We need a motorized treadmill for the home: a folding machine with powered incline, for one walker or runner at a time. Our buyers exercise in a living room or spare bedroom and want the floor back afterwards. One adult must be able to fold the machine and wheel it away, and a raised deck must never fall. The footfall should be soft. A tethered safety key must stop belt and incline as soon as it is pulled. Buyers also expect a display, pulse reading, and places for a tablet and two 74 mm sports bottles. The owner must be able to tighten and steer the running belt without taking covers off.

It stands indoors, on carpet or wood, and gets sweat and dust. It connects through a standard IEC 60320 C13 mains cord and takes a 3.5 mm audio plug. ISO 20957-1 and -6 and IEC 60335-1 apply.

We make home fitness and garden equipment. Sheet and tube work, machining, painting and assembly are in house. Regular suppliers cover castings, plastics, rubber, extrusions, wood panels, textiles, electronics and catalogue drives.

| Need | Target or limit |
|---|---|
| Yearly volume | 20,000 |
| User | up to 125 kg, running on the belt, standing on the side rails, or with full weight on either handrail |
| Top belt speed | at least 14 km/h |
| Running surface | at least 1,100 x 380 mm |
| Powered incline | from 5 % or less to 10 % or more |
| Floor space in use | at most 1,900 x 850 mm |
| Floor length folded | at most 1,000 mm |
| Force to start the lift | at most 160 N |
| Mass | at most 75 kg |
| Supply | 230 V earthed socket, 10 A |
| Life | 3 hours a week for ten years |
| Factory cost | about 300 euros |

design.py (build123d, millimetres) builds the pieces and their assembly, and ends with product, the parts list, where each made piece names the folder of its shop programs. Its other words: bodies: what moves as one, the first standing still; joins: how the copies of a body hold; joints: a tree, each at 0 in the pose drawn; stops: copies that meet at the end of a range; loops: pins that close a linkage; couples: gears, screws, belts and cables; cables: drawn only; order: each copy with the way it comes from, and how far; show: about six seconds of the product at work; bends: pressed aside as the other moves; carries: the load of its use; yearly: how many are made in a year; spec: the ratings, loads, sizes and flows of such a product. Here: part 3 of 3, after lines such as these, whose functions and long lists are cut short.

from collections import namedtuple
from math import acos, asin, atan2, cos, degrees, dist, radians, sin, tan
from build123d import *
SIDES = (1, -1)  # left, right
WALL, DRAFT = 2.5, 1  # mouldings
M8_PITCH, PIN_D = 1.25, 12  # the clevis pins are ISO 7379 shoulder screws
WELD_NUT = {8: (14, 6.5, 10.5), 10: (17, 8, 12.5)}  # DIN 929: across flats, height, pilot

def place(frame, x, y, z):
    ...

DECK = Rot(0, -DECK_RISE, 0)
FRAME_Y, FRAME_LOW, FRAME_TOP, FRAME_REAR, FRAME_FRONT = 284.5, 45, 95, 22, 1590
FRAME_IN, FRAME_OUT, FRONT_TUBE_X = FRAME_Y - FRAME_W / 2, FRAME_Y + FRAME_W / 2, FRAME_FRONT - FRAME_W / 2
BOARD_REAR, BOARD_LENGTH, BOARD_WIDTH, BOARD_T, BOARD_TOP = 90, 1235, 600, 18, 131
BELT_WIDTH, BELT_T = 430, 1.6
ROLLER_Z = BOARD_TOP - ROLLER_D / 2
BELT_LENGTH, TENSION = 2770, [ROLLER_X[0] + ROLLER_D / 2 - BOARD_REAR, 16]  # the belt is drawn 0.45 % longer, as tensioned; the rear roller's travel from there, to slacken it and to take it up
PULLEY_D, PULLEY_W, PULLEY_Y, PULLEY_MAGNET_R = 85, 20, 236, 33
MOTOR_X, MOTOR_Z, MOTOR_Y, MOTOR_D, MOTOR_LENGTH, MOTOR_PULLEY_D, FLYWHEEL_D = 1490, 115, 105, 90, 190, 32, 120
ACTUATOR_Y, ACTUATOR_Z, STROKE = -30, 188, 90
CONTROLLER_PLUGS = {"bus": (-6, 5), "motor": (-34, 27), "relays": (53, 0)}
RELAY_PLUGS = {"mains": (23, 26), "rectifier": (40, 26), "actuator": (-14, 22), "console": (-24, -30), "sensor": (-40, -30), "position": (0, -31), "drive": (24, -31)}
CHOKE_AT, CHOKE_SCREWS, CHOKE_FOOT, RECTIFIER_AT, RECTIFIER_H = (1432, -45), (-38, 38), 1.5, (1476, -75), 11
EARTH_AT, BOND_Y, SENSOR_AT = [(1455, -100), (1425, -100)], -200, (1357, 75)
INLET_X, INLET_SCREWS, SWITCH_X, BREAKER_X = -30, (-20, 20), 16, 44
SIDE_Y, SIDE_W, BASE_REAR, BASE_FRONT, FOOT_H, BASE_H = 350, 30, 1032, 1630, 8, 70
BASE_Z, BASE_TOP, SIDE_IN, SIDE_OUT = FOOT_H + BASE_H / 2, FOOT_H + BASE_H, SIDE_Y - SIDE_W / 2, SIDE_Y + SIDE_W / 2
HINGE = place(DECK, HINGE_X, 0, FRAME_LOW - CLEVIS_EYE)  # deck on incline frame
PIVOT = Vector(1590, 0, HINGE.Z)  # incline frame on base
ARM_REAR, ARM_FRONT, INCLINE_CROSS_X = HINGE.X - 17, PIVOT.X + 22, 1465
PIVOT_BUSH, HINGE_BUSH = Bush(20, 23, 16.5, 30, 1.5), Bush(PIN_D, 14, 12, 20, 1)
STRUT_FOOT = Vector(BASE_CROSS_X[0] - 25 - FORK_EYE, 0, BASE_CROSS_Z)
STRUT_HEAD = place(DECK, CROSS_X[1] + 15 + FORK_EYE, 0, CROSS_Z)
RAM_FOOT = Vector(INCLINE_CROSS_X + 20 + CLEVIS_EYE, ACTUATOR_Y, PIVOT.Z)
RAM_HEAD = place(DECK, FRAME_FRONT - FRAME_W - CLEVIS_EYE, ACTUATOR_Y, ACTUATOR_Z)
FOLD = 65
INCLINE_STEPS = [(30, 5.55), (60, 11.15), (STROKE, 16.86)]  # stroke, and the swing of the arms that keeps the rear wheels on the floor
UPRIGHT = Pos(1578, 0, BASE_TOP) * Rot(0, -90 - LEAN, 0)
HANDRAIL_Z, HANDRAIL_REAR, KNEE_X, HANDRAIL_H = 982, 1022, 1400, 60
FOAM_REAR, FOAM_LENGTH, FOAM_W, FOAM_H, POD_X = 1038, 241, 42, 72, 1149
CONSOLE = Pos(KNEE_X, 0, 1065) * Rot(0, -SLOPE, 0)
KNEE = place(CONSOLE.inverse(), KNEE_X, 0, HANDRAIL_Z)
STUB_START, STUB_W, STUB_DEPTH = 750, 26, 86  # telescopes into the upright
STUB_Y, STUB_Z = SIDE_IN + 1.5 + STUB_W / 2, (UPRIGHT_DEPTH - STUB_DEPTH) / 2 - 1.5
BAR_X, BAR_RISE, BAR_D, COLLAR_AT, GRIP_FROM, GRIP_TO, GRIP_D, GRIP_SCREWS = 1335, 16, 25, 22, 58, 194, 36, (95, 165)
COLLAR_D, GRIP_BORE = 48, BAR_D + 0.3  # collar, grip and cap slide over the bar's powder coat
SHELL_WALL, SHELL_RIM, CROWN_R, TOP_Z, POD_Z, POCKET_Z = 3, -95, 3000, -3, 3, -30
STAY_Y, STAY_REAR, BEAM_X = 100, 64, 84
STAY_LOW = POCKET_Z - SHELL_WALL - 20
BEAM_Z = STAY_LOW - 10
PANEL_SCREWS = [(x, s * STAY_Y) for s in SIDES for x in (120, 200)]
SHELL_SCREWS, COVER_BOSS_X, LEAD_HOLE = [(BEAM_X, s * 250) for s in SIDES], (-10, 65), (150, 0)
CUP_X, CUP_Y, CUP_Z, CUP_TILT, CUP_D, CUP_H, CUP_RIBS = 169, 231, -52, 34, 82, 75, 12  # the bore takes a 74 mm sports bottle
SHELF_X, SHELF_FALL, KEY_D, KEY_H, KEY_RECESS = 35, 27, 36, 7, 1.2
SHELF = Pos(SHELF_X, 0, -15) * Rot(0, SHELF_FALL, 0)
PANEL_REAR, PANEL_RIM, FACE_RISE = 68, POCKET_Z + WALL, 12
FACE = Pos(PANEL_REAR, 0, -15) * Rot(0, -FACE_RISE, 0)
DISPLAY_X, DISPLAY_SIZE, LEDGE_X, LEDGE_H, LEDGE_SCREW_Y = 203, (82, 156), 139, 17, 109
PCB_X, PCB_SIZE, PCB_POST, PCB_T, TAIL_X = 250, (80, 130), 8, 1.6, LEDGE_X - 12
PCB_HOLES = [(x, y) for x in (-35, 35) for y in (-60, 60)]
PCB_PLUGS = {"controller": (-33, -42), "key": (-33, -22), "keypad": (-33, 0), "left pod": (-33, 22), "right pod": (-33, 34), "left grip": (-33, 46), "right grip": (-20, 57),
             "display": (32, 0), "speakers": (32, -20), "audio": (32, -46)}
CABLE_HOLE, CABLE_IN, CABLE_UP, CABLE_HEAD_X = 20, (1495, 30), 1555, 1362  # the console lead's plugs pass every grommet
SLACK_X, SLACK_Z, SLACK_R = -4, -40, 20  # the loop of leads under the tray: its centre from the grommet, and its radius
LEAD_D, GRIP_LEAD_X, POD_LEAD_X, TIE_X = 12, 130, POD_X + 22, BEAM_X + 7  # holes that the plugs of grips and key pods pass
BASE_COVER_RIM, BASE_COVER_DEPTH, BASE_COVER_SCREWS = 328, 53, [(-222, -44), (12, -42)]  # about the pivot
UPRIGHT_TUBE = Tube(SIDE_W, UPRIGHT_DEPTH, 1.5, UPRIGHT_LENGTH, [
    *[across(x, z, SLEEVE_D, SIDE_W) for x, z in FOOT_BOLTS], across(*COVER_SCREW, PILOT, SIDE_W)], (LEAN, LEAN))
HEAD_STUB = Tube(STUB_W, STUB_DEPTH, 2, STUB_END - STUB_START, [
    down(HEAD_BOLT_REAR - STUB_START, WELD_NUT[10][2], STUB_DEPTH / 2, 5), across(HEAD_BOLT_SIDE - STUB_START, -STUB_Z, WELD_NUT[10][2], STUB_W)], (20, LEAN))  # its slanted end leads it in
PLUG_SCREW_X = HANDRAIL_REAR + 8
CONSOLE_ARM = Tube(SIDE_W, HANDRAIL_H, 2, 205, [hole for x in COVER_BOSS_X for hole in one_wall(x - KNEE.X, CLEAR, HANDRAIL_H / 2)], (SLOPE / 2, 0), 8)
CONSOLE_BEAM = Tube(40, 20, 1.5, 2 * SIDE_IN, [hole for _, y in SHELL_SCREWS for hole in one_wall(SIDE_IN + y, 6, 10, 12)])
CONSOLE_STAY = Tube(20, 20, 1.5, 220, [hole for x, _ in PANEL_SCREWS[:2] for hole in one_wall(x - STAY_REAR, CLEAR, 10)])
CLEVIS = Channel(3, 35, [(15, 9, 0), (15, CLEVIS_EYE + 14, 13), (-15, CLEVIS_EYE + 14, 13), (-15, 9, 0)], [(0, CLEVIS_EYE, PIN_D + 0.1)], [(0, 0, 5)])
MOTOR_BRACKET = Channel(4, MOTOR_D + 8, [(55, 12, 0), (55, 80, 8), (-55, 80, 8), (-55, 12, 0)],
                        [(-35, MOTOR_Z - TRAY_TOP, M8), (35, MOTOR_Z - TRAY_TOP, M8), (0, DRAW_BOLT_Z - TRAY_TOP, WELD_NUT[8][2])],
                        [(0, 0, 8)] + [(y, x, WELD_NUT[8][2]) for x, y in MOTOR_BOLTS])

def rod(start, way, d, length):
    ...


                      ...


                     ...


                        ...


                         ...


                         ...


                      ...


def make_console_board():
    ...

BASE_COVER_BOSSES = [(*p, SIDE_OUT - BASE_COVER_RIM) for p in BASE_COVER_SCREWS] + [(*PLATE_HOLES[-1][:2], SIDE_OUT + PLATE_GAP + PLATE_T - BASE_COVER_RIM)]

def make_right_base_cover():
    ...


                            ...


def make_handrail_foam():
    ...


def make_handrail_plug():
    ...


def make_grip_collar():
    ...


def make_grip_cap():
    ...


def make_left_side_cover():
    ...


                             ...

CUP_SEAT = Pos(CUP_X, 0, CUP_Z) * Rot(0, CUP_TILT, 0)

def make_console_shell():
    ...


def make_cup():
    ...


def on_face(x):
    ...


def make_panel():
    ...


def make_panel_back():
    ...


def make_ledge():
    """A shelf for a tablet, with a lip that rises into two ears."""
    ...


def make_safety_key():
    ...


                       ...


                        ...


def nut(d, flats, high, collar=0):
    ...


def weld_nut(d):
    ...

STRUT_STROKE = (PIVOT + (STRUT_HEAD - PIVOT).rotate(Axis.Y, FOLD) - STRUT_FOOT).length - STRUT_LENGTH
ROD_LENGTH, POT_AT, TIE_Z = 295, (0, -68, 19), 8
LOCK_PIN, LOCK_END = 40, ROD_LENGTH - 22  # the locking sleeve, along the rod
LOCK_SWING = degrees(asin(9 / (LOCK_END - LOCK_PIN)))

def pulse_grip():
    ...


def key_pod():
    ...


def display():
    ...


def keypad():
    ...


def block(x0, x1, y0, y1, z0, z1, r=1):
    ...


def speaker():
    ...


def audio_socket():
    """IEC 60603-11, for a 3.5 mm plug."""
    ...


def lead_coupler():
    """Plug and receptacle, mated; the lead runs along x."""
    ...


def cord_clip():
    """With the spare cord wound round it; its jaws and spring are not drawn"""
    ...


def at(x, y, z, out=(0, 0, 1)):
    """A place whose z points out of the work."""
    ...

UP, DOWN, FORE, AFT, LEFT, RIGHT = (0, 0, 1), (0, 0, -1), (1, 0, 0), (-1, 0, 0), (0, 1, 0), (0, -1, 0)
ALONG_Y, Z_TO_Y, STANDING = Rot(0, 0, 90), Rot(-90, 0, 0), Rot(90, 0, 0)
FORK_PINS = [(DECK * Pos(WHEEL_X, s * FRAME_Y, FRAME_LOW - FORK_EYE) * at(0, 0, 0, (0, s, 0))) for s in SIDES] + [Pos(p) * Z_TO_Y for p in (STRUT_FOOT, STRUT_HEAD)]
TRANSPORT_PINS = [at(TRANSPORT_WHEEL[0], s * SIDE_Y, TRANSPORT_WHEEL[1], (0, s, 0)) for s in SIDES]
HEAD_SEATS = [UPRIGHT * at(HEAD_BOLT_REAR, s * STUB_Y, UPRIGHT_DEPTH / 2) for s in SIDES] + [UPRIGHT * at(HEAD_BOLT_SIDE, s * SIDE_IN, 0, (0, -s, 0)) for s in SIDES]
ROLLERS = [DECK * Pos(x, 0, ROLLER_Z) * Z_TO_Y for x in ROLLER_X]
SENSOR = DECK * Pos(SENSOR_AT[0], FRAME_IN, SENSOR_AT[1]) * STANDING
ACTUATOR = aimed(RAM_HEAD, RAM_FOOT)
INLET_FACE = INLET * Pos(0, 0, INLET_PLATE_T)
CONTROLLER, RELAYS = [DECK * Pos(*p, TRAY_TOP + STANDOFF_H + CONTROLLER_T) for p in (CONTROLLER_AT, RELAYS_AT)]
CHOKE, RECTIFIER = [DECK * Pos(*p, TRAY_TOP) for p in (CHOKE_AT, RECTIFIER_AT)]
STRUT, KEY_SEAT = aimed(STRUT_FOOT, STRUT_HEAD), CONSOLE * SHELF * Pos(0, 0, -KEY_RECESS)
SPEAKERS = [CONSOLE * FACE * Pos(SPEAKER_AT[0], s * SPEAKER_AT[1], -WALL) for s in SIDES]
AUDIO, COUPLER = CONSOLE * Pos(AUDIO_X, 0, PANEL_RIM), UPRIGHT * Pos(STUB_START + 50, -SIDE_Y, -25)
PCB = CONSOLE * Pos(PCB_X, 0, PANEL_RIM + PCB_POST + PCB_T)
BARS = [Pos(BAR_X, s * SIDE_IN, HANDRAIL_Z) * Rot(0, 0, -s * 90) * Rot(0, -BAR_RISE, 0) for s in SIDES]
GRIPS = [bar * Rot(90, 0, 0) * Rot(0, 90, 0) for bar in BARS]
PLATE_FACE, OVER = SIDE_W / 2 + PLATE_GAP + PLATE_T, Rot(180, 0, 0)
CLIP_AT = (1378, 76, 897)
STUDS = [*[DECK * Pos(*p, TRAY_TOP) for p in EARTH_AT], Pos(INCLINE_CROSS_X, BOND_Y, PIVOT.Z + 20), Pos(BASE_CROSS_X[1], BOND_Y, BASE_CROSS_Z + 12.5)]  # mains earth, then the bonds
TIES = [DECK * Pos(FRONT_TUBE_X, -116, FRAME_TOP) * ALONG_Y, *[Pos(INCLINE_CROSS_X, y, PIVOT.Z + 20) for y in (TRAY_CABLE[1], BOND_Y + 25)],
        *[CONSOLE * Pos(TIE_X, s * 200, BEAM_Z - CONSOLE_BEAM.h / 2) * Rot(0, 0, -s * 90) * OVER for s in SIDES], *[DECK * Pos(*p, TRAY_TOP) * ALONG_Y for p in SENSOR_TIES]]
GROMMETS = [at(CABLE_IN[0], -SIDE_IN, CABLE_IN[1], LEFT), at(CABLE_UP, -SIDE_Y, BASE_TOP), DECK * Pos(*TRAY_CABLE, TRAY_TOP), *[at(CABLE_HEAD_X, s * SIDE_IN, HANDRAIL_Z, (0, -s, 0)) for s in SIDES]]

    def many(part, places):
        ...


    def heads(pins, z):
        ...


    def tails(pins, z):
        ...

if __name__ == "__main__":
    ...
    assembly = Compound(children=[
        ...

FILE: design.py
        Pos(PIVOT.X, BASE_COVER_RIM, PIVOT.Z) * Z_TO_Y * make_left_base_cover(),  # Left base cover
        Pos(PIVOT.X, -BASE_COVER_RIM, PIVOT.Z) * STANDING * make_right_base_cover(),  # Right base cover
        *many(tapping(4.2, 16), [at(PIVOT.X + x, s * (BASE_COVER_RIM + z + WALL), PIVOT.Z + y, (0, s, 0)) for s in SIDES for x, y, z in BASE_COVER_BOSSES]),  # Base cover screw
        *many(make_handrail(), [Pos(HANDRAIL_REAR, s * SIDE_Y, HANDRAIL_Z) for s in SIDES]),  # Handrail

        *many(make_console_arm(), [CONSOLE * Pos(KNEE.X, s * SIDE_Y, KNEE.Z) for s in SIDES]),  # Console arm
        *many(make_head_stub(), [UPRIGHT * Pos(STUB_START, s * STUB_Y, STUB_Z) for s in SIDES]),  # Head stub
        *many(weld_nut(10), tails(HEAD_SEATS, UPRIGHT_TUBE.wall + HEAD_STUB.wall)),  # Head nut
        *many(make_pulse_bar(), BARS),  # Pulse bar
        CONSOLE * Pos(BEAM_X, -SIDE_IN, BEAM_Z) * ALONG_Y * make_console_beam(),  # Console beam
        *many(make_console_stay(), [CONSOLE * Pos(STAY_REAR, s * STAY_Y, STAY_LOW + CONSOLE_STAY.h / 2) for s in SIDES]),  # Console stay
        COUPLER * lead_coupler(),  # Lead coupler
        *many(button(10, 16), heads(HEAD_SEATS, 2)),  # Head bolt
        Pos(0, SIDE_Y, 0) * CONSOLE * make_left_side_cover(),  # Left side cover
        Pos(0, -SIDE_Y, 0) * CONSOLE * make_right_side_cover(),  # Right side cover
        *many(make_handrail_foam(), [Pos(FOAM_REAR, s * SIDE_Y, HANDRAIL_Z) for s in SIDES]),  # Handrail foam
        *many(make_handrail_plug(), [Pos(FOAM_REAR, s * SIDE_Y, HANDRAIL_Z) * Rot(0, -90, 0) for s in SIDES]),  # Handrail plug
        *many(tapping(4.2, 16), [at(PLUG_SCREW_X, s * SIDE_Y, HANDRAIL_Z - FOAM_H / 2 + 0.07, DOWN) for s in SIDES]),  # Plug screw
        *many(key_pod(), [Pos(POD_X, s * SIDE_Y, HANDRAIL_Z + HANDRAIL_H / 2) for s in SIDES]),  # Key pod
        *many(tapping(4.2, 13), [at(POD_X, s * SIDE_Y, HANDRAIL_Z - HANDRAIL_H / 2, DOWN) for s in SIDES]),  # Pod screw
        *many(tapping(4.2, 13), [CONSOLE * at(x, s * SIDE_Y, KNEE.Z + HANDRAIL_H / 2 - CONSOLE_ARM.wall, DOWN) for s in SIDES for x in COVER_BOSS_X]),  # Side cover screw
        *many(make_grip_collar(), heads(GRIPS, COLLAR_AT)),  # Grip collar
        *many(pulse_grip(), heads(GRIPS, GRIP_FROM)),  # Pulse grip
        *many(tapping(4.2, 13), [bar * at(x, 0, 3.5 - GRIP_D / 2, DOWN) for bar in BARS for x in GRIP_SCREWS]),  # Grip screw
        *many(make_grip_cap(), heads(GRIPS, GRIP_TO)),  # Grip cap
        CONSOLE * make_console_shell(),  # Console shell
        CONSOLE * SHELF * block(-9, 9, -16, 16, -SHELL_WALL - 7, -SHELL_WALL),  # Key sensor
        CONSOLE * Pos(0, 0, PANEL_RIM) * make_panel_back(),  # Panel back
        AUDIO * audio_socket(),  # Audio socket
        AUDIO * OVER * Pos(0, 0, WALL) * nut(6, 10, 3.2),  # Audio nut
        PCB * Pos(0, 0, -PCB_T) * make_console_board(),  # Console board
        *many(tapping(2.9, 9.5), [PCB * Pos(p) for p in PCB_HOLES]),  # Console board screw
        CONSOLE * make_panel(),  # Panel
        CONSOLE * FACE * Pos(DISPLAY_X, 0, 0) * display(),  # Display
        *many(speaker(), SPEAKERS),  # Speaker
        CONSOLE * FACE * keypad(),  # Keypad
        CONSOLE * FACE * Pos(LEDGE_X, 0, 0) * make_ledge(),  # Ledge
        *many(tapping(3.5, 13), [CONSOLE * FACE * at(LEDGE_X, s * LEDGE_SCREW_Y, -WALL, DOWN) for s in SIDES]),  # Ledge screw
        *many(tapping(4.2, 19), [CONSOLE * at(*p, STAY_LOW + CONSOLE_STAY.h - CONSOLE_STAY.wall, DOWN) for p in PANEL_SCREWS]),  # Console screw
        *many(tapping(5.5, 19), [CONSOLE * at(*p, STAY_LOW - CONSOLE_BEAM.wall, DOWN) for p in SHELL_SCREWS]),  # Shell screw
        *many(make_cup(), [Pos(0, s * CUP_Y, 0) * CONSOLE * CUP_SEAT for s in SIDES]),  # Cup
        KEY_SEAT * make_safety_key(),  # Safety key
        KEY_SEAT * rod((0, 0, 0), UP, 15, 3),  # Key magnet
        Pos(CLIP_AT) * cord_clip(),  # Cord clip
    ])

FRAME, COVER, TRIM, BLACK = "#8e9399 paint", "#4b4f56 plastic", "#a9adb3 plastic", "#1f2022 plastic"


def made(material, finish, *names):
    return {name: {"folder": name.lower().replace(" ", "_"), "material": material, "finish": finish} for name in names}


def unit(name, material, finish, grams, **more):
    return {"bought": name, "material": material, "finish": finish, "grams": grams, **more}


def thread(male, d, pitch, start, end):
    return [{"male": male, "d": d, "pitch": pitch, "from": start, "to": end}]


def c(name, *numbers):
    return [f"{name}-{n}" for n in numbers or [1]]


def n(name, count):
    return c(name, *range(1, count + 1))


def way(frame, direction):
    return list(place(frame, *direction) - frame.position)


def put(copies, direction=UP, travel=60, frame=Location()):
    return {"put": copies, "from": way(frame, direction), "travel": travel}


def sided(copies, travel=60, inside=False):
    """The first half goes in from the left and the second from the right, or both from the middle."""
    half = len(copies) // 2
    return [put(part, (0, -s if inside else s, 0), travel) for s, part in zip(SIDES, (copies[:half], copies[half:]))]


def joined(kind, *pairs):
    return [[a, b, kind] for a, others in pairs for b in others]


def copies_in(steps):
    return [copy for step in steps for copy in copies_in(step.get("steps", [])) + step.get("put", []) if copy[0] != "@"]


def roller_steps(k):
    ends = [(2 * k - 1, LEFT), (2 * k, RIGHT)]
    return [{"put": c("Roller tube", k)}, put(c("Roller axle", k), LEFT, 600), *[put(c("Bearing inner ring", i) + c("Bearing outer ring", i), side, 70) for i, side in ends],
            *sided(c("Circlip", 2 * k - 1, 2 * k))]


def pinned(bolt, nut_, side=LEFT, travel=55):
    """The locknut seats on a clevis bolt's shoulder; on a fork bolt it is only run up snug. Either leaves the eye free."""
    return [put(bolt, side, travel), put(nut_, [-v for v in side], 20)]


def earthed(*studs):
    return [put(c(name, *studs), UP, 15, STUDS[studs[0] - 1]) for name in ("Earth stud", "Earth washer", "Earth nut")]


def bushed(name):
    """Two from outside, two from between the arms."""
    return [*sided(c(name, 1, 2), 20), *sided(c(name, 3, 4), 20, True)]


def stub_steps(k):
    """The nuts are projection-welded through the stub's open top, before the handrail closes it."""
    return [{"put": c("Head stub", k)}, *[{"put": c("Head nut", i), "path": [way(HEAD_SEATS[i - 1], (0, 0, -2)), way(UPRIGHT, (70, 0, 0))]} for i in (k, k + 2)]]


BASE_STEPS = [
    {"put": n("Base cross tube", 2)}, *sided(n("Base tube", 2)), *sided(n("Crush sleeve", 2)), put(n("Upright plate", 4), UP, 60), put(c("Fork", 1, 2, 3), AFT), *earthed(4),
    put(n("Foot", 4), DOWN, 20), put(n("Buffer", 2)), put(n("Foot screw", 4), DOWN, 20), put(c("Foot screw", 5, 6)), put(c("Wheel", 1, 2), AFT), put(n("Wheel cap", 2), UP, 90),
    put(c("Grommet", 1), LEFT, 10), put(c("Grommet", 2), UP, 10), *sided(n("Transport bolt", 2)), *sided(n("Fork nut", 2), 15, True),
    {"group": "incline frame", "steps": [
        {"put": c("Incline cross tube")}, *sided(n("Incline arm", 2)), *sided(n("Pivot sleeve", 2), 70), *sided(n("Hinge sleeve", 2)), put(c("Clevis", 3), FORE), *earthed(3),
        *bushed("Pivot bush"), *bushed("Hinge bush"), put(c("Cable tie", 2, 3)), put(c("Arm plug", 1, 2), AFT), put(c("Arm plug", 3, 4), FORE), *sided(n("Pivot shaft", 2), 80)]},
    put(["@incline frame"], UP, 160), *sided(c("Washer", 1, 2), 10), *sided(n("Pivot bolt", 2), 130), *sided(c("Locknut", 5, 6), 20, True)]
UPRIGHT_STEPS = [
    {"group": "left upright", "steps": [{"put": c("Left upright")}, put(c("Crush sleeve", 3, 4, 5), LEFT)]}, put(["@left upright"], FORE, 150, UPRIGHT),
    {"group": "right upright", "steps": [{"put": c("Right upright")}, put(c("Crush sleeve", 6, 7, 8), RIGHT)]}, put(["@right upright"], FORE, 150, UPRIGHT),
    *sided(c("Washer", *range(3, 9)), 10), *sided(n("Upright bolt", 6)), *sided(c("Locknut", *range(7, 13)), 20, True)]

DECK_STEPS = [
    {"group": "deck frame", "steps": [
        {"put": c("Deck front tube") + n("Deck cross tube", 2)}, *sided(n("Deck side tube", 2)), put(c("Motor tray"), DOWN, 70, DECK), put(n("Cushion tab", 12), UP, 60, DECK),
        put(n("Roller bracket", 4) + c("Actuator post") + c("Inlet plate"), UP, 60, DECK), put(c("Clevis", 4), AFT, 40, DECK), put(c("Fork", 6), FORE, 40, DECK),
        put(c("Clevis", 1, 2) + c("Fork", 4, 5), DOWN, 40, DECK), put(n("Cap nut", 2), UP, 30, DECK), *earthed(1, 2), put(n("Standoff", 8) + c("Wheel", 3, 4), DOWN, 50, DECK),
        *sided(c("Fork bolt", 1, 2)), *sided(c("Fork nut", 3, 4), 15, True), put(c("Speed sensor"), RIGHT), put(c("Sensor screw"), RIGHT), put(c("Grommet", 3) + c("Cable tie", 1, 6, 7), UP, 10, DECK),
        {"group": "controller", "steps": [
            {"put": c("Heat sink")}, put(c("Motor transistor") + c("Freewheel diode"), FORE, 20, DECK), put(c("Controller screw", 9, 10), FORE, 20, DECK), put(c("Controller"), DOWN, 20, DECK)]},
        put(["@controller"], UP, 100, DECK), put(c("Tray lock washer", 1, 2), DOWN, 10, DECK), put(n("Sink screw", 2), DOWN, 20, DECK),
        {"group": "relay board", "steps": [{"put": c("Relay board")}, put(c("Varistor"), UP, 20, DECK)]},
        put(["@relay board"], UP, 100, DECK), put(c("Choke"), UP, 100, DECK), put(c("Tray lock washer", 3, 4), UP, 100, DECK), put(n("Choke screw", 2), UP, 100, DECK),
        put(n("Controller screw", 8), UP, 100, DECK), put(c("Mains inlet") + c("Power switch"), FORE, 50, DECK), put(n("Inlet screw", 2), FORE, 20, DECK),
        put(c("Breaker"), AFT, 20, DECK), put(c("Breaker nut"), FORE, 20, DECK),
        {"group": "motor bracket", "steps": [{"put": c("Motor bracket")}, put(n("Bracket nut", 4), UP, 90, DECK), put(c("Bracket nut", 5), AFT, 20, DECK)]},
        put(["@motor bracket"], UP, 120, DECK), put(n("Bracket bolt", 4), DOWN, 25, DECK), put(c("Draw bolt"), FORE, 80, DECK),
        put(c("Motor") + c("Motor rotor"), UP, 100, DECK), *[put(c(name, *pair), side, 20, DECK) for pair, side in (((1, 2), FORE), ((3, 4), AFT)) for name in ("Motor lock washer", "Motor bolt")],
        *sided(c("Left motor cover") + c("Right motor cover"), 20), *sided(n("Hood screw", 4), 30)]},
    put(["@deck frame"], UP, 220), *sided(c("Clevis bolt", 1, 2), 55, True), *sided(c("Locknut", 1, 2), 20),
    {"group": "strut", "steps": [{"put": c("Strut rod") + c("Strut sleeve") + c("Strut barrel")}, put(n("Eye sleeve", 2), LEFT, 30)]}, put(["@strut"], DOWN, 130), *pinned(c("Fork bolt", 3, 4), c("Fork nut", 5, 6)),
    {**put(c("Actuator") + c("Actuator ram"), UP, 220, Rot(0, -15, 0)), "turn": {"at": list(RAM_FOOT), "axis": RIGHT, "angle": 15}},
    {"put": c("Clevis bolt", 3), "path": [[0, 55, 0], [0, 0, -90]]}, {"put": c("Locknut", 3), "path": [[0, -20, 0], [0, 0, -90]]}, *pinned(c("Clevis bolt", 4), c("Locknut", 4)),
    put(c("Rectifier"), UP, 100, DECK), put(c("Rectifier screw"), UP, 100, DECK), put(n("Cushion", 8), UP, 60, DECK),

    {"group": "board", "steps": [
        {"put": c("Running board")}, put(n("Rail washer", 6), UP, 20, DECK), put(n("Washer screw", 6), UP, 30, DECK), put(n("Belt guide", 2) + n("Support tube", 2), DOWN, 20, DECK),
        put(n("Guide screw", 4), DOWN, 20, DECK), put(n("Support screw", 4), UP, 60, DECK), put(c("Board nut", 9, 10, 11, 12), DOWN, 30, DECK)]},
    put(["@board"], UP, 80, DECK), put(n("Board screw", 8), UP, 60, DECK), put(n("Board nut", 8), DOWN, 30, DECK),
    {"group": "rear roller", "steps": roller_steps(1)}, put(["@rear roller"], UP, 60, DECK),
    {"group": "front roller", "steps": [*roller_steps(2), put(c("Pulley"), LEFT, 80), put(c("Pulley magnet"), LEFT, 10)]}, put(["@front roller"], UP, 90, DECK),
    # Both belts are endless: the running belt goes round the board before that is screwed down, and the rollers are passed through the slack belts
    {"put": c("Running belt") + c("Drive belt"), "in_place": "threaded"}, put(c("Roller bolt", 1, 2), AFT, 70, DECK), put(c("Roller bolt", 3, 4), FORE, 62, DECK),
    put(n("Foot rail", 2), AFT, 1200, DECK), put(c("Left rear cap") + c("Right rear cap"), AFT, 150, DECK), put(n("Cap screw", 2), AFT, 30, DECK),
    put(c("Hood"), UP, 160, DECK), *sided(n("Hood spring washer", 4), 10), *sided(c("Hood screw", 5, 6, 7, 8), 30)]
CONSOLE_STEPS = [
    *sided(c("Left base cover") + c("Right base cover")), *sided(n("Base cover screw", 6), 50),
    {"group": "console frame", "steps": [
        *[{"group": f"stub {k}", "steps": stub_steps(k)} for k in (1, 2)],
        {"put": c("Console beam")}, *sided(n("Console arm", 2)), put(n("Handrail", 2), AFT), put(["@stub 1"], DOWN), put(["@stub 2"], DOWN), *sided(n("Pulse bar", 2), 40, True),
        put(n("Console stay", 2), UP, 40, CONSOLE), *sided(c("Grommet", 4, 5), 10, True), put(c("Cable tie", 4, 5), DOWN, 20, CONSOLE)]},
    put(c("Lead coupler"), FORE, 150, UPRIGHT),
    put(["@console frame"], FORE, 180, UPRIGHT), put(c("Washer", 9, 10), UP, 10, UPRIGHT), put(c("Head bolt", 1, 2), UP, 25, UPRIGHT),
    *sided(c("Washer", 11, 12), 10, True), *sided(c("Head bolt", 3, 4), 25, True),
    put(c("Left side cover") + c("Right side cover"), UP, 160, CONSOLE), put(n("Side cover screw", 4), DOWN, 75, CONSOLE),
    put(n("Handrail foam", 2), AFT, 270), put(n("Handrail plug", 2), AFT), put(n("Key pod", 2)), put(n("Plug screw", 2) + n("Pod screw", 2), DOWN, 70),
    *[put(c(name, k), FORE, 190, bar) for k, bar in enumerate(BARS, 1) for name in ("Grip collar", "Pulse grip", "Grip cap")],
    *[put(c("Grip screw", 2 * k - 1, 2 * k), DOWN, 20, bar) for k, bar in enumerate(BARS, 1)],
    {"group": "shell", "steps": [{"put": c("Console shell")}, put(c("Key sensor"), DOWN, 90, CONSOLE)]}, put(["@shell"], UP, 110, CONSOLE), put(n("Shell screw", 2), DOWN, 45, CONSOLE),
    put(c("Panel back"), UP, 50, CONSOLE), put(c("Audio socket"), UP, 30, CONSOLE), put(c("Audio nut"), DOWN, 15, CONSOLE),
    put(c("Console board"), UP, 50, CONSOLE), put(n("Console board screw", 4), UP, 30, CONSOLE),
    {"group": "panel", "steps": [
        {"put": c("Panel")}, put(c("Display") + n("Speaker", 2), DOWN, 80, CONSOLE), put(c("Keypad") + c("Ledge"), UP, 30, CONSOLE * FACE), put(n("Ledge screw", 2), DOWN, 40, CONSOLE * FACE)]},
    put(["@panel"], UP, 60, CONSOLE), put(n("Console screw", 4), DOWN, 45, CONSOLE), {"put": n("Cup", 2), "path": [way(CONSOLE * CUP_SEAT, (0, 0, CUP_H + 1)), way(CONSOLE, (0, 0, 90))]},
    {"group": "key", "steps": [{"put": c("Safety key")}, put(c("Key magnet"), DOWN, 10, CONSOLE * SHELF)]}, put(["@key"], UP, 40, CONSOLE * SHELF), put(c("Cord clip"), AFT)]

MOVING = {
    "incline frame": [copy for step in BASE_STEPS if "group" in step for copy in copies_in([step]) if "shaft" not in copy] + c("Clevis bolt", 3) + c("Locknut", 3),
    "actuator": c("Actuator"), "ram": c("Actuator ram"), "strut rod": c("Strut rod"), "strut sleeve": c("Strut sleeve"), "strut barrel": c("Strut barrel"),
    "rotor": c("Motor rotor"),
    "rear axle": c("Roller axle") + c("Bearing inner ring", 1, 2) + n("Circlip", 2), **{f"adjuster {k}": c("Roller bolt", k) for k in (1, 2)},
    "rear roller": c("Roller tube", 1) + c("Bearing outer ring", 1, 2),
    "front roller": c("Roller tube", 2) + c("Bearing outer ring", 3, 4) + c("Pulley") + c("Pulley magnet"),
    "key": c("Safety key") + c("Key magnet"), "clip": c("Cord clip"), **{f"wheel {k}": c("Wheel", k) for k in range(1, 5)}}
NOT_DECK = [copy for copies in MOVING.values() for copy in copies] + c("Fork bolt", 3) + c("Fork nut", 5) + c("Eye sleeve")


def hinge(name, on, moves, point, axis=LEFT, **more):
    return {"name": name, "type": "hinge", "on": on, "moves": moves, "at": list(point), "axis": axis, **more}


def slide(name, on, moves, start, toward, span, **more):
    return {"name": name, "type": "slide", "on": on, "moves": moves, "at": list(start), "axis": list((toward - start).normalized()), "range": span, **more}


def lead(d, finish, *runs):
    """Each run: body, frame, then its points, each with its direction."""
    return {"d": d, "finish": finish, "through": [[body, list(place(frame, *p)), way(frame, direction)] for body, frame, *points in runs for p, direction in points]}


def plug(name, direction, shift=(0, 0)):
    """The two points at which a lead leaves a board's connector (UP) or comes to it (DOWN)."""
    body, frame, (x, y) = next((body, frame, plugs[name]) for body, frame, plugs in BOARDS if name in plugs)
    return (body, frame, *[((x + shift[0], y + shift[1], z), direction) for z in (0, 10)[::direction[2]]])


def to_console(s, lane):
    """Out of a handrail, under the side cover and along the beam to the panel; the leads lie side by side."""
    side, low, k = s * (SIDE_IN - 7), BEAM_Z - CONSOLE_BEAM.h / 2 - TIE_Z, SIDES.index(s)
    return [("base", WORLD, ((CABLE_HEAD_X, s * (SIDE_IN + 1), HANDRAIL_Z + lane), (1, -s, 0)), ((CABLE_HEAD_X + 18, side, HANDRAIL_Z + lane), FORE)),
            ("base", CONSOLE, ((KNEE.X + 20, side, KNEE.Z + lane), FORE), ((TIE_X - 20, side, low + lane), FORE), ((TIE_X + lane, s * 300, low), (0, -s, 0))),
            ("base", TIES[3 + k], ((-8, lane, TIE_Z), FORE), ((8, lane, TIE_Z), FORE)),
            ("base", CONSOLE, ((TIE_X + lane, s * 40, low), (0, -s, 0)), ((LEAD_HOLE[0] + 3 * s, lane, POCKET_Z - 8), UP), ((LEAD_HOLE[0] + 3 * s, lane, POCKET_Z + 4), UP),
             ((LEAD_HOLE[0] + 17, lane, POCKET_Z + 12), FORE))]


def tab(x, y, direction):
    """A push-on terminal on the rectifier."""
    return ("deck", RECTIFIER, ((9 * x, 9 * y, RECTIFIER_H + 11), direction))


def stud(k, direction):
    """A lead's ring terminal under an earth nut."""
    return (("deck", "deck", "incline frame", "base")[k - 1], STUDS[k - 1], ((0, 2.8, 4.7), direction))


def to_actuator(y, z):
    """Through the tie on the front tube, with a loop of slack for the actuator's swing."""
    return [("deck", DECK, ((1545, -160, 90 + z), LEFT)), ("deck", TIES[0], ((-8, y, TIE_Z + z), FORE), ((4, y, TIE_Z + z), FORE)), ("deck", DECK, ((FRONT_TUBE_X + y, -100 + z, 135), UP))]


def under_deck(lane):
    """Down through the tray, in a loop that pays out as the deck rises, and through the tie on the incline frame."""
    return [("deck", GROMMETS[2], ((0, lane, 5), DOWN), ((0, lane, -5), DOWN), ((SLACK_X - SLACK_R, lane, SLACK_Z), DOWN), ((SLACK_X, lane, SLACK_Z - SLACK_R), FORE)),
            ("incline frame", TIES[1], ((-20, lane, TIE_Z - 2), (2, 0, 1)), ((-8, lane, TIE_Z), FORE), ((8, lane, TIE_Z), FORE))]


WORLD, BOARDS = Location(), [("deck", CONTROLLER, CONTROLLER_PLUGS), ("deck", RELAYS, RELAY_PLUGS), ("base", PCB, PCB_PLUGS)]
BROWN, BLUE, GREEN, RED, GREY = "brown plastic", "blue plastic", "green plastic", "#c0281e plastic", "black rubber"
MOTOR_END = MOTOR_Y - MOTOR_LENGTH / 2
# A sleeved lead of several cores is drawn as one; plugs, ring terminals and the glass-fibre sleeves of the pod and grip leads are not drawn
CABLES = [
    lead(2, RED, ("key", KEY_SEAT, ((4.5 - KEY_D / 2, 0, 5), (-1, 0, 1))), ("base", CONSOLE, ((-12, 22, -3), (-1, 0.6, -0.5))),
         ("base", WORLD, ((1384, 54, 1008), (0, 0.2, -1)), ((1392, 38, 955), DOWN)), ("clip", Pos(CLIP_AT), ((0, 0, 2), DOWN), ((0, 0, -12), DOWN))),
    lead(2.6, BROWN, ("deck", INLET_FACE, ((INLET_X + 7, -2, -38), DOWN), ((10, 9, -54), FORE), ((BREAKER_X, 9, -34), UP))),
    lead(2.6, BROWN, ("deck", INLET_FACE, ((BREAKER_X, -9, -34), DOWN), ((30, -4, -44), AFT), ((SWITCH_X + 2, 0, -17), UP))),
    lead(2.6, BROWN, ("deck", INLET_FACE, ((SWITCH_X - 2, 0, -17), DOWN)), plug("mains", DOWN, (-4, 0))),
    lead(2.6, BLUE, ("deck", INLET_FACE, ((INLET_X - 7, -2, -38), DOWN), ((-10, -20, -50), FORE)), plug("mains", DOWN, (4, 0))),
    lead(2.6, GREEN, ("deck", INLET_FACE, ((INLET_X, 2, -38), DOWN)), ("deck", DECK, ((1475, -130, 125), LEFT)), stud(1, DOWN)),
    lead(2.6, GREEN, ("deck", DECK, *[((1466, y, MOTOR_Z - 15), RIGHT) for y in (MOTOR_END, -70)]), stud(2, DOWN)),
    lead(2, GREEN, stud(2, UP), ("deck", DECK, ((1470, -122, 85), FORE), ((1545, -135, 100), FORE)), *to_actuator(2.9, 1)[1:], ("actuator", ACTUATOR, ((-27, -55, 34), FORE))),
    lead(2.6, GREEN, stud(2, UP), ("deck", DECK, ((1415, -108, 108), RIGHT), ((1415, -215, 108), RIGHT)), *under_deck(3), ("incline frame", WORLD, ((INCLINE_CROSS_X + 10, BOND_Y - 20, PIVOT.Z + 30), LEFT)), stud(3, DOWN)),
    lead(2.6, GREEN, stud(3, UP), ("incline frame", TIES[2], ((-15, -12, TIE_Z), LEFT), ((-6, 0, TIE_Z + 3), FORE), ((0, 0, TIE_Z + 3), FORE), ((8, 0, TIE_Z + 3), FORE)),
         ("incline frame", WORLD, ((PIVOT.X - 15, BOND_Y, PIVOT.Z), DOWN)), stud(4, DOWN)),
    lead(2.6, BROWN, plug("rectifier", UP, (4, 0)), ("deck", DECK, ((1492, -125, 100), LEFT)), tab(1, 1, DOWN)),
    lead(2.6, BLUE, plug("rectifier", UP, (-4, 0)), ("deck", DECK, ((1486, -125, 96), LEFT)), tab(-1, -1, DOWN)),
    lead(2.6, RED, tab(-1, 1, UP), plug("bus", DOWN, (0, 10))), lead(2.6, GREY, tab(1, -1, UP), plug("bus", DOWN, (0, -10))),
    lead(2.6, RED, plug("motor", UP, (6, 0)), ("deck", CHOKE, ((19, -15, 45), DOWN))),
    lead(2.6, RED, ("deck", CHOKE, ((19, 15, 45), UP)), ("deck", DECK, ((1466, MOTOR_END, MOTOR_Z + 5), LEFT))),
    lead(2.6, GREY, plug("motor", UP, (-6, 0)), ("deck", DECK, ((1466, -90, MOTOR_Z - 5), LEFT), ((1466, MOTOR_END, MOTOR_Z - 5), LEFT))),
    lead(3, GREY, plug("drive", UP), ("deck", DECK, ((1525, -225, 92), LEFT)), plug("relays", DOWN)),
    *[lead(2, colour, plug("actuator", UP, (8 * k, 0)), *to_actuator(2.2 * k, -1.5), ("actuator", ACTUATOR, ((-27, 5 * k - 65, 34), FORE))) for k, colour in ((-1, BLUE), (0, RED), (1, GREY))],
    lead(3, GREY, plug("position", UP), *to_actuator(0, 2), ("actuator", ACTUATOR * Pos(POT_AT), ((-32, 0, -2), (1, 0, -0.5)), ((-12, 0, -6), FORE))),
    lead(4, GREY, plug("sensor", UP), ("deck", DECK, ((1430, -262, 76), AFT), ((1395, -225, 58), LEFT)),
         *[("deck", tie, ((-8, 0, TIE_Z), FORE), ((8, 0, TIE_Z), FORE)) for tie in TIES[5:]], ("deck", SENSOR, ((28, 0, 10), AFT))),
    # The console lead is in two parts, which are plugged together in the upright's head
    lead(5, GREY, plug("console", UP), ("deck", DECK, ((1435, -256, 88), AFT)), *under_deck(-1.5), ("incline frame", WORLD, ((PIVOT.X - 25, -245, PIVOT.Z), (1, 0, -1))),
         ("base", WORLD, ((CABLE_IN[0] + 10, -255, CABLE_IN[1] + 8), (-1, -1, 0)), ((CABLE_IN[0], -SIDE_IN + 12, CABLE_IN[1]), RIGHT), ((CABLE_IN[0], -SIDE_IN - 4, CABLE_IN[1]), RIGHT),
          ((CABLE_UP, -SIDE_Y, BASE_TOP - 8), UP), ((CABLE_UP, -SIDE_Y, BASE_TOP + 2), UP)),
         ("base", UPRIGHT, ((110, -SIDE_Y, 5), FORE)), ("base", COUPLER, ((-11, 0, 0), FORE), ((11, 0, 0), FORE)),
         ("base", WORLD, ((CABLE_HEAD_X, -SIDE_Y, HANDRAIL_Z - HANDRAIL_H / 2), (-0.4, 0, 1)), ((CABLE_HEAD_X - 10, -SIDE_Y, HANDRAIL_Z - 10), UP)), *to_console(-1, 0), plug("controller", DOWN)),
    *[lead(2.5, GREY, ("base", WORLD, ((POD_LEAD_X, s * SIDE_Y, HANDRAIL_Z + HANDRAIL_H / 2), DOWN), ((POD_LEAD_X + 15, s * SIDE_Y, HANDRAIL_Z + 15), FORE), ((BAR_X, s * (SIDE_Y + 5), HANDRAIL_Z + 8), FORE)),
           *to_console(s, 3), plug(f"{side} pod", DOWN)) for s, side in zip(SIDES, ("left", "right"))],
    *[lead(2.5, GREY, ("base", bar, ((GRIP_LEAD_X, 0, BAR_D / 2), DOWN), ((GRIP_LEAD_X - 15, 0, 3), AFT), ((20, 0, 0), AFT)), ("base", WORLD, ((BAR_X, s * (SIDE_IN + 4), HANDRAIL_Z), (0, s, 0))),
           *to_console(s, -3), plug(f"{side} grip", DOWN)) for s, side, bar in zip(SIDES, ("left", "right"), BARS)],
    lead(3, GREY, ("base", CONSOLE * SHELF, ((0, 0, -SHELL_WALL - 7), DOWN)),
         ("base", CONSOLE, ((BEAM_X, 0, STAY_LOW + 10), FORE), ((LEAD_HOLE[0] - 7, 0, POCKET_Z - 4), UP), ((LEAD_HOLE[0] - 7, 0, POCKET_Z + 4), UP), ((LEAD_HOLE[0] + 14, -6, POCKET_Z + 12), FORE)),
         plug("key", DOWN)),
    *[lead(2.5, GREY, ("base", seat, ((7, 0, -5), FORE)), ("base", PCB, ((-50, -20, 14), FORE)), plug("speakers", DOWN)) for seat in SPEAKERS],  # in series, on one plug
    lead(3, GREY, ("base", AUDIO, ((0, 0, 14), UP)), plug("audio", DOWN)),
    lead(1.8, GREY, ("base", CONSOLE, *[((on_face(TAIL_X), 0, place(FACE, TAIL_X, 0, z).Z), DOWN) for z in (0.2, -6)]), plug("keypad", DOWN)),
    lead(4, GREY, ("base", CONSOLE * FACE, ((DISPLAY_X, 0, -WALL - 6), DOWN)), plug("display", DOWN))]
MOTOR_THREADS = [thread(False, 8, M8_PITCH, (s * MOTOR_D / 2, 0, x), (s * (MOTOR_D / 2 - 14), 0, x))[0] for s in SIDES for x, _, _ in MOTOR_BRACKET.leg_holes[:2]]
ACTUATOR_NAME = "treadmill incline actuator 230 V 60 W, 4000 N, 90 mm stroke, self-locking, with limit switches and geared 10k potentiometer"
STRUT_NAME = f"soft-drop gas strut 1000 N, {STRUT_STROKE:.0f} mm stroke, damped in compression, with sprung locking sleeve"
USER = 1230  # newtons

MOTOR_NAME = "permanent-magnet DC treadmill motor 180 V 1100 W 4800 rpm for rectified mains, with thermal cut-out, flywheel, fan and PJ pulley"

product = {
    "name": "Folding motorized treadmill with powered incline", "yearly": 20000,
    "pieces": {
        **made("mild steel S235", FRAME, "Base tube", "Crush sleeve", "Upright plate", "Fork", "Clevis", "Incline arm", "Incline cross tube", "Pivot sleeve", "Hinge sleeve",
               "Actuator post", "Motor tray", "Inlet plate", "Cushion tab", "Roller bracket", "Support tube", "Left upright", "Right upright",
               "Handrail", "Console arm", "Head stub", "Pulse bar", "Console beam", "Console stay"),
        **made("structural steel S355", FRAME, "Deck side tube", "Deck cross tube", "Deck front tube", "Base cross tube"),  # they bear footfall, draw bolt and locked strut
        **made("mild steel S235", "zinc steel", "Motor bracket", "Belt guide", "Roller tube", "Eye sleeve"), **made("steel C45", "zinc steel", "Roller axle", "Pivot shaft"),
        **made("ABS V0", COVER, "Hood", "Left motor cover", "Right motor cover"),
        **made("ABS", COVER, "Left rear cap", "Right rear cap", "Left base cover", "Right base cover", "Console shell", "Panel back", "Ledge", "Grip collar", "Grip cap"),
        **made("ABS", TRIM, "Left side cover", "Right side cover", "Panel"), **made("ABS", "#c0281e plastic", "Safety key"),
        **made("PP", COVER, "Wheel cap", "Handrail plug"), **made("PP", BLACK, "Cup"), **made("PA6", BLACK, "Wheel"),
        **made("PA6-GF30", BLACK, "Pulley"), **made("acetal (POM)", "white plastic", "Rail washer"), **made("PVC", COVER, "Foot rail"),
        **made("rubber NR", "black rubber", "Foot", "Cushion"), "Buffer": {"folder": "foot", "material": "rubber NR", "finish": "black rubber"},
        **made("foam", "black rubber", "Handrail foam"), **made("MDF", BLACK, "Running board"), **made("aluminium 6063-T6", "aluminium", "Heat sink"),
        **made("FR4", "green plastic", "Controller", "Relay board", "Console board"),

        **{name: {"bought": size} for name, size in {
            "Foot screw": "TAPPING 4.2x13", "Transport bolt": "ISO7380 M8x50", "Fork bolt": "ISO7380 M8x40", "Fork nut": "ISO7040 M8", "Pivot bolt": "ISO7380 M10x120",
            "Locknut": "ISO7040 M10", "Washer": "ISO7089 M10", "Board screw": "ISO10642 M6x55", "Support screw": "ISO10642 M6x30", "Board nut": "ISO7040 M6",
            "Guide screw": "TAPPING 4.2x16", "Washer screw": "WOOD 4x20", "Bearing inner ring": "BEARING 6004", "Bearing outer ring": "BEARING 6004", "Pulley magnet": "MAGNET 6x3",
            "Motor bolt": "ISO7380 M8x16", "Bracket bolt": "ISO7380 M8x20", "Draw bolt": "ISO7380 M8x70", "Sensor screw": "ISO7045 M4x8", "Standoff": "STANDOFF M3x12",
            "Controller screw": "ISO7045 M3x10", "Sink screw": "ISO7045 M4x10", "Earth nut": "ISO4032 M4", "Inlet screw": "TAPPING 3.5x9.5", "Breaker nut": "ISO4035 M10x1",
            "Hood screw": "ISO7045 M4x25", "Cap screw": "ISO7045 M5x10", "Cap nut": "ISO4032 M5", "Upright bolt": "ISO7380 M10x50", "Base cover screw": "TAPPING 4.2x16", "Head bolt": "ISO7380 M10x16",
            "Plug screw": "TAPPING 4.2x16", "Pod screw": "TAPPING 4.2x13", "Side cover screw": "TAPPING 4.2x13", "Grip screw": "TAPPING 4.2x13",
            "Console board screw": "TAPPING 2.9x9.5", "Ledge screw": "TAPPING 3.5x13", "Console screw": "TAPPING 4.2x19", "Shell screw": "TAPPING 5.5x19", "Key magnet": "MAGNET 15x3",
            "Choke screw": "ISO7045 M4x6", "Rectifier screw": "ISO7045 M4x16", "Audio nut": "ISO4035 M6x0.5", "Hood spring washer": "DIN137 M4"}.items()},
        "Roller bolt": unit("cap screw M8 x 60, threaded to the head, with locking patch", "steel", "zinc steel", 27, threads=thread(True, 8, M8_PITCH, (0, 0, -1), (0, 0, -60))),
        "Clevis bolt": unit("shoulder screw ISO 7379 12 x 35, M10", "steel", "blackened steel", 55, threads=thread(True, 10, 1.5, (0, 0, -CLEVIS.width), (0, 0, -CLEVIS.width - 16))),
        **{name: unit(f"weld nut DIN 929 M{d}", "steel", "steel", grams, threads=thread(False, d, pitch, (0, 0, -1), (0, 0, WELD_NUT[d][1])))
           for name, d, pitch, grams in (("Bracket nut", 8, M8_PITCH, 5), ("Head nut", 10, 1.5, 10))},
        **{name: unit(f"flanged plastic plain bearing {b.bore} x {b.d} x {b.length}", "acetal (POM)", BLACK, grams) for name, b, grams in (("Pivot bush", PIVOT_BUSH, 3), ("Hinge bush", HINGE_BUSH, 1))},
        "Grommet": unit("rubber grommet for a 20 mm hole in walls to 2.5 mm, bore 17", "rubber", "black rubber", 2), "Cable tie": unit("cable tie on a 19 mm adhesive pad", "PA6", BLACK, 1),
        "Arm plug": unit("ribbed tube insert 40 x 25 for a 2 mm wall", "LDPE", BLACK, 6), "Circlip": unit("circlip DIN 471 20 x 1.2", "spring steel", "blackened steel", 1.5, flexible=True),
        "Earth stud": unit("weld stud ISO 13918 PT M4 x 10", "steel", "copper", 1, threads=thread(True, 4, 0.7, (0, 0, 1), (0, 0, 10))),
        "Motor lock washer": unit("spring lock washer DIN 127 B 8", "spring steel", "blackened steel", 1.6), "Tray lock washer": unit("spring lock washer DIN 127 B 4", "spring steel", "blackened steel", 0.2),
        "Earth washer": unit("toothed washer DIN 6797 A 4.3", "steel", "zinc steel", 0.1),
        "Strut rod": unit(STRUT_NAME, "steel", "chrome", 250), "Strut barrel": unit(STRUT_NAME, "steel", "black paint", 450), "Strut sleeve": unit(STRUT_NAME, "steel", "black paint", 370),
        "Actuator": unit(ACTUATOR_NAME, "aluminium", "aluminium", 1900), "Actuator ram": unit(ACTUATOR_NAME, "steel", "zinc steel", 300),
        "Motor": unit(MOTOR_NAME, "steel", "black paint", 6200, threads=MOTOR_THREADS), "Motor rotor": unit(MOTOR_NAME, "cast iron", "cast iron", 2100),
        "Running belt": unit(f"endless treadmill belt {BELT_WIDTH} x {BELT_LENGTH} x {BELT_T}, PVC on polyester", "rubber", "#2c2d30 plastic", 2200),
        "Drive belt": unit("ribbed belt 6 PJ 419", "rubber", "black rubber", 25),
        "Speed sensor": unit("reed speed sensor 12 V with lead", "ABS", BLACK, 10), "Key sensor": unit("reed switch 12 V with steel keeper and lead", "ABS", BLACK, 10),
        "Mains inlet": unit("IEC 60320 C14 inlet with mains filter 250 V 10 A", "PA6", BLACK, 50), "Power switch": unit("rocker switch 250 V 10 A", "PA6", "#c0281e plastic", 6),
        "Breaker": unit("resettable thermal circuit breaker 250 V 10 A", "bakelite", BLACK, 20, threads=thread(True, 10, 1, (0, 0, -2), (0, 0, 9))),
        "Motor transistor": unit("MOSFET 900 V 23 A, TO-247 with insulating pad", "epoxy", BLACK, 6), "Freewheel diode": unit("fast double diode 600 V 30 A, TO-247 with insulating pad", "epoxy", BLACK, 6),
        "Varistor": unit("metal-oxide varistor 275 V AC, 14 mm disc", "epoxy", "blue plastic", 3),
        "Rectifier": unit("bridge rectifier GBPC2510, 1000 V 25 A, insulated base", "epoxy", BLACK, 18), "Choke": unit("smoothing choke 5 mH 8 A, EI 66", "steel", "black paint", 900),
        "Speaker": unit("loudspeaker 28 mm, 8 ohm 1 W, with adhesive gasket", "steel", BLACK, 6), "Lead coupler": unit("in-line cable connector, 10-way, 2 mm pitch", "PA6", "white plastic", 2),
        "Audio socket": unit("3.5 mm stereo panel socket", "brass", "chrome", 4, threads=thread(True, 6, 0.5, (0, 0, 0), (0, 0, -6.5))),
        "Key pod": unit("handrail switch pod with two keys and lead in glass-fibre sleeve", "ABS", TRIM, 15),
        "Pulse grip": unit(f"hand pulse sensor grip for powder-coated {BAR_D} mm tube, bore {GRIP_BORE}, lead in glass-fibre sleeve", "ABS", TRIM, 90), "Display": unit("backlit segment LCD module 5 V, 156 x 82 view, serial", "glass", "#1d3550 plastic", 110),
        "Keypad": unit("self-adhesive membrane keypad, 4 x 4 keys, tail with 2.54 mm plug", "PET", TRIM, 14), "Cord clip": unit("garment clip for the safety cord", "ABS", "#c0281e plastic", 12)},
    "bodies": {"base": c("Base tube"), "deck": [copy for copy in copies_in(DECK_STEPS) if copy not in NOT_DECK], **MOVING},
    "joins": [
        *[join for k in (1, 2) for join in joined(  # MIG welds, dressed flush at the crush sleeves; the earth studs are stud-welded, head and bracket nuts projection-welded
            "weld", (f"Base tube-{k}", n("Base cross tube", 2) + c("Upright plate", 2 * k - 1, 2 * k) + c("Fork", k) + c("Crush sleeve", k)), (f"Roller bracket-{k}", c("Cap nut", k)),
            (f"Incline arm-{k}", c("Incline cross tube") + c("Pivot sleeve", k) + c("Hinge sleeve", k)),
            (f"Deck side tube-{k}", n("Deck cross tube", 2) + c("Deck front tube") + c("Motor tray") + c("Cushion tab", *range(4 * k - 3, 4 * k + 1), 8 + k, 10 + k)
             + c("Roller bracket", k, k + 2) + c("Clevis", k) + c("Fork", k + 3)),
            (f"Handrail-{k}", c("Console arm", k) + c("Head stub", k) + c("Pulse bar", k)), (f"Head stub-{k}", c("Head nut", k, k + 2)),
            ("Console beam-1", c("Console arm", k) + c("Console stay", k)))],
        *joined("weld", ("Fork-3", c("Base cross tube")), ("Clevis-3", c("Incline cross tube")), ("Fork-6", c("Deck cross tube", 2)), ("Clevis-4", c("Actuator post")),
                ("Deck front tube-1", c("Actuator post") + c("Inlet plate") + c("Motor tray")),
                ("Left upright-1", c("Crush sleeve", 3, 4, 5)), ("Right upright-1", c("Crush sleeve", 6, 7, 8)),
                ("Motor bracket-1", n("Bracket nut", 5)), ("Motor tray-1", n("Earth stud", 2)), ("Incline cross tube-1", c("Earth stud", 3)), ("Base cross tube-2", c("Earth stud", 4))),
        *[join for k in (1, 2) for join in joined(
            "press", (f"Incline arm-{k}", c("Arm plug", k, k + 2)), (f"Roller tube-{k}", c("Bearing outer ring", 2 * k - 1, 2 * k)),
            (f"Pivot sleeve-{k}", c("Pivot bush", k, k + 2)), (f"Hinge sleeve-{k}", c("Hinge bush", k, k + 2)))],
        *joined("press", ("Pulley-1", c("Roller tube", 2)), ("Motor tray-1", n("Standoff", 8))),
        # Display, keypad, speakers, key sensor and cable ties stick by adhesive tape
        *joined("glue", ("Panel-1", c("Display") + c("Keypad") + n("Speaker", 2)), ("Console shell-1", c("Key sensor")), ("Pulley-1", c("Pulley magnet")), ("Safety key-1", c("Key magnet")),
                ("Deck front tube-1", c("Cable tie", 1)), ("Incline cross tube-1", c("Cable tie", 2, 3)), ("Console beam-1", c("Cable tie", 4, 5)), ("Motor tray-1", c("Cable tie", 6, 7)),
                *[(f"Pulse bar-{k}", c("Grip collar", k) + c("Grip cap", k)) for k in (1, 2)]),
        *joined("rests", ("Cup-1", c("Console shell")), ("Cup-2", c("Console shell"))),
        *joined("solder", ("Controller-1", c("Motor transistor") + c("Freewheel diode")), ("Relay board-1", c("Varistor"))), ["Power switch-1", "Inlet plate-1", "snap"]],
    "joints": [
        # One hinge serves both folding and incline. The rear wheels roll on the floor, which ties its swing to the actuator's stroke
        hinge("fold", "base", "incline frame", PIVOT, range=[0, FOLD], after={"incline": 0}, holds_by=["Strut rod-1", "Strut barrel-1"]),
        hinge("deck pivot", "incline frame", "deck", HINGE, RIGHT, range=[0, 21.5]),
        hinge("actuator eye", "deck", "actuator", RAM_HEAD, range=[-0.5, 2.5]),
        slide("incline", "actuator", "ram", RAM_HEAD, RAM_FOOT, [0, STROKE], after={"fold": INCLINE_STEPS[-1][1]}, holds_by=["Actuator-1", "Actuator ram-1"]),
        hinge("strut eye", "base", "strut rod", STRUT_FOOT, range=[0, 79]),
        slide("strut", "strut rod", "strut barrel", STRUT_FOOT, STRUT_HEAD, [-5, STRUT_STROKE]),
        hinge("lock", "strut rod", "strut sleeve", place(STRUT, 0, 0, LOCK_PIN), RIGHT, range=[0, LOCK_SWING], after={"fold": FOLD}),
        hinge("motor", "deck", "rotor", place(DECK, MOTOR_X, PULLEY_Y, MOTOR_Z), RIGHT),
        # Each rear roller bolt is turned to draw its own end of the axle, which sets tension and tracking; here both ends move together
        slide("belt tension", "deck", "rear axle", ROLLERS[0].position, place(DECK, 0, 0, ROLLER_Z), TENSION, holds_by=["Roller bolt-1", "Roller axle-1"]),
        *[hinge(f"adjuster {k}", "deck", f"adjuster {k}", place(DECK, FRAME_REAR, s * FRAME_Y, ROLLER_Z), way(DECK, FORE)) for k, s in enumerate(SIDES, 1)],
        hinge("rear roller", "rear axle", "rear roller", ROLLERS[0].position, RIGHT), hinge("front roller", "deck", "front roller", ROLLERS[1].position, RIGHT),
        *[hinge(f"wheel {k}", "base" if k < 3 else "deck", f"wheel {k}", pin_.position) for k, pin_ in enumerate(TRANSPORT_PINS + FORK_PINS[:2], 1)],
        # The clip hangs on the key's cord and leaves with the key, whose magnet holds it on the sensor's keeper
        {**hinge("clip", "key", "clip", CLIP_AT, UP, slack=True), "type": "ball"},
        slide("key", "base", "key", KEY_SEAT.position, place(KEY_SEAT, *UP), [0, 40], loose=True)],
    "stops": [{"joint": "fold", "at": 0, "between": ["Incline arm-1", "Buffer-1"]}, {"joint": "fold", "at": FOLD, "between": ["Strut rod-1", "Strut barrel-1"]},
              {"joint": "lock", "at": LOCK_SWING, "between": ["Strut sleeve-1", "Strut rod-1"]}],
    "loops": [{"between": ["ram", "incline frame"], "at": list(RAM_FOOT), "axis": LEFT}, {"between": ["strut barrel", "deck"], "at": list(STRUT_HEAD), "axis": LEFT}],
    "couples": [{"follows": "front roller", "drive": "motor", "between": ["Pulley-1", "Motor rotor-1"], "belt": "Drive belt-1"},
                {"follows": "rear roller", "drive": "front roller", "between": ["Roller tube-1", "Roller tube-2"], "belt": "Running belt-1"},
                *[{"follows": f"adjuster {k}", "drive": "belt tension", "ratio": 360 / M8_PITCH, "between": [f"Roller bolt-{k}", "Roller axle-1"]} for k in (1, 2)]],
    "bends": [["Running belt-1", "Roller tube-1"]],
    "cables": CABLES,
    "order": BASE_STEPS + UPRIGHT_STEPS + DECK_STEPS + CONSOLE_STEPS,
    "carries": [{"on": c("Running board"), "newtons": USER}, {"on": n("Foot rail", 2), "newtons": USER}, {"on": n("Handrail", 2), "newtons": USER}],
    "show": [{"light": True, "seconds": 0.5}, {"move": {"motor": 2880}, "seconds": 1.5, "steady": True},
             *[{"move": {"incline": stroke, "fold": swing, "motor": 2880 + 32 * stroke}, "seconds": 0.5, "steady": True} for stroke, swing in INCLINE_STEPS],
             {"move": {"incline": 0, "fold": FOLD}, "seconds": 1.5}, {"move": {"lock": LOCK_SWING}, "seconds": 0.3}, {"move": {"lock": 0}, "seconds": 0.3},
             {"move": {"incline": 0, "fold": 0}, "seconds": 1.5}],
    "spec": {"volts": 230, "watts": 1300, "size": [1720, 780, 1335], "grams": 80600,
             "loads": [{"on": "Running board-1", "newtons": 2.5 * USER, "way": DOWN, "at": list(place(DECK, 830, 0, BOARD_TOP))},  # a running footfall
                       {"on": "Handrail-1", "newtons": 500, "way": LEFT, "at": [POD_X, SIDE_Y, HANDRAIL_Z]},
                       {"on": "Pulse bar-1", "newtons": 300, "way": AFT, "at": list(place(BARS[0], GRIP_TO, 0, 0))}],
             "work": [{"drive": "incline", "by": "motor", "out": "deck pivot", "travel": 21, "newtons": 450000, "rated": 4000}]}}
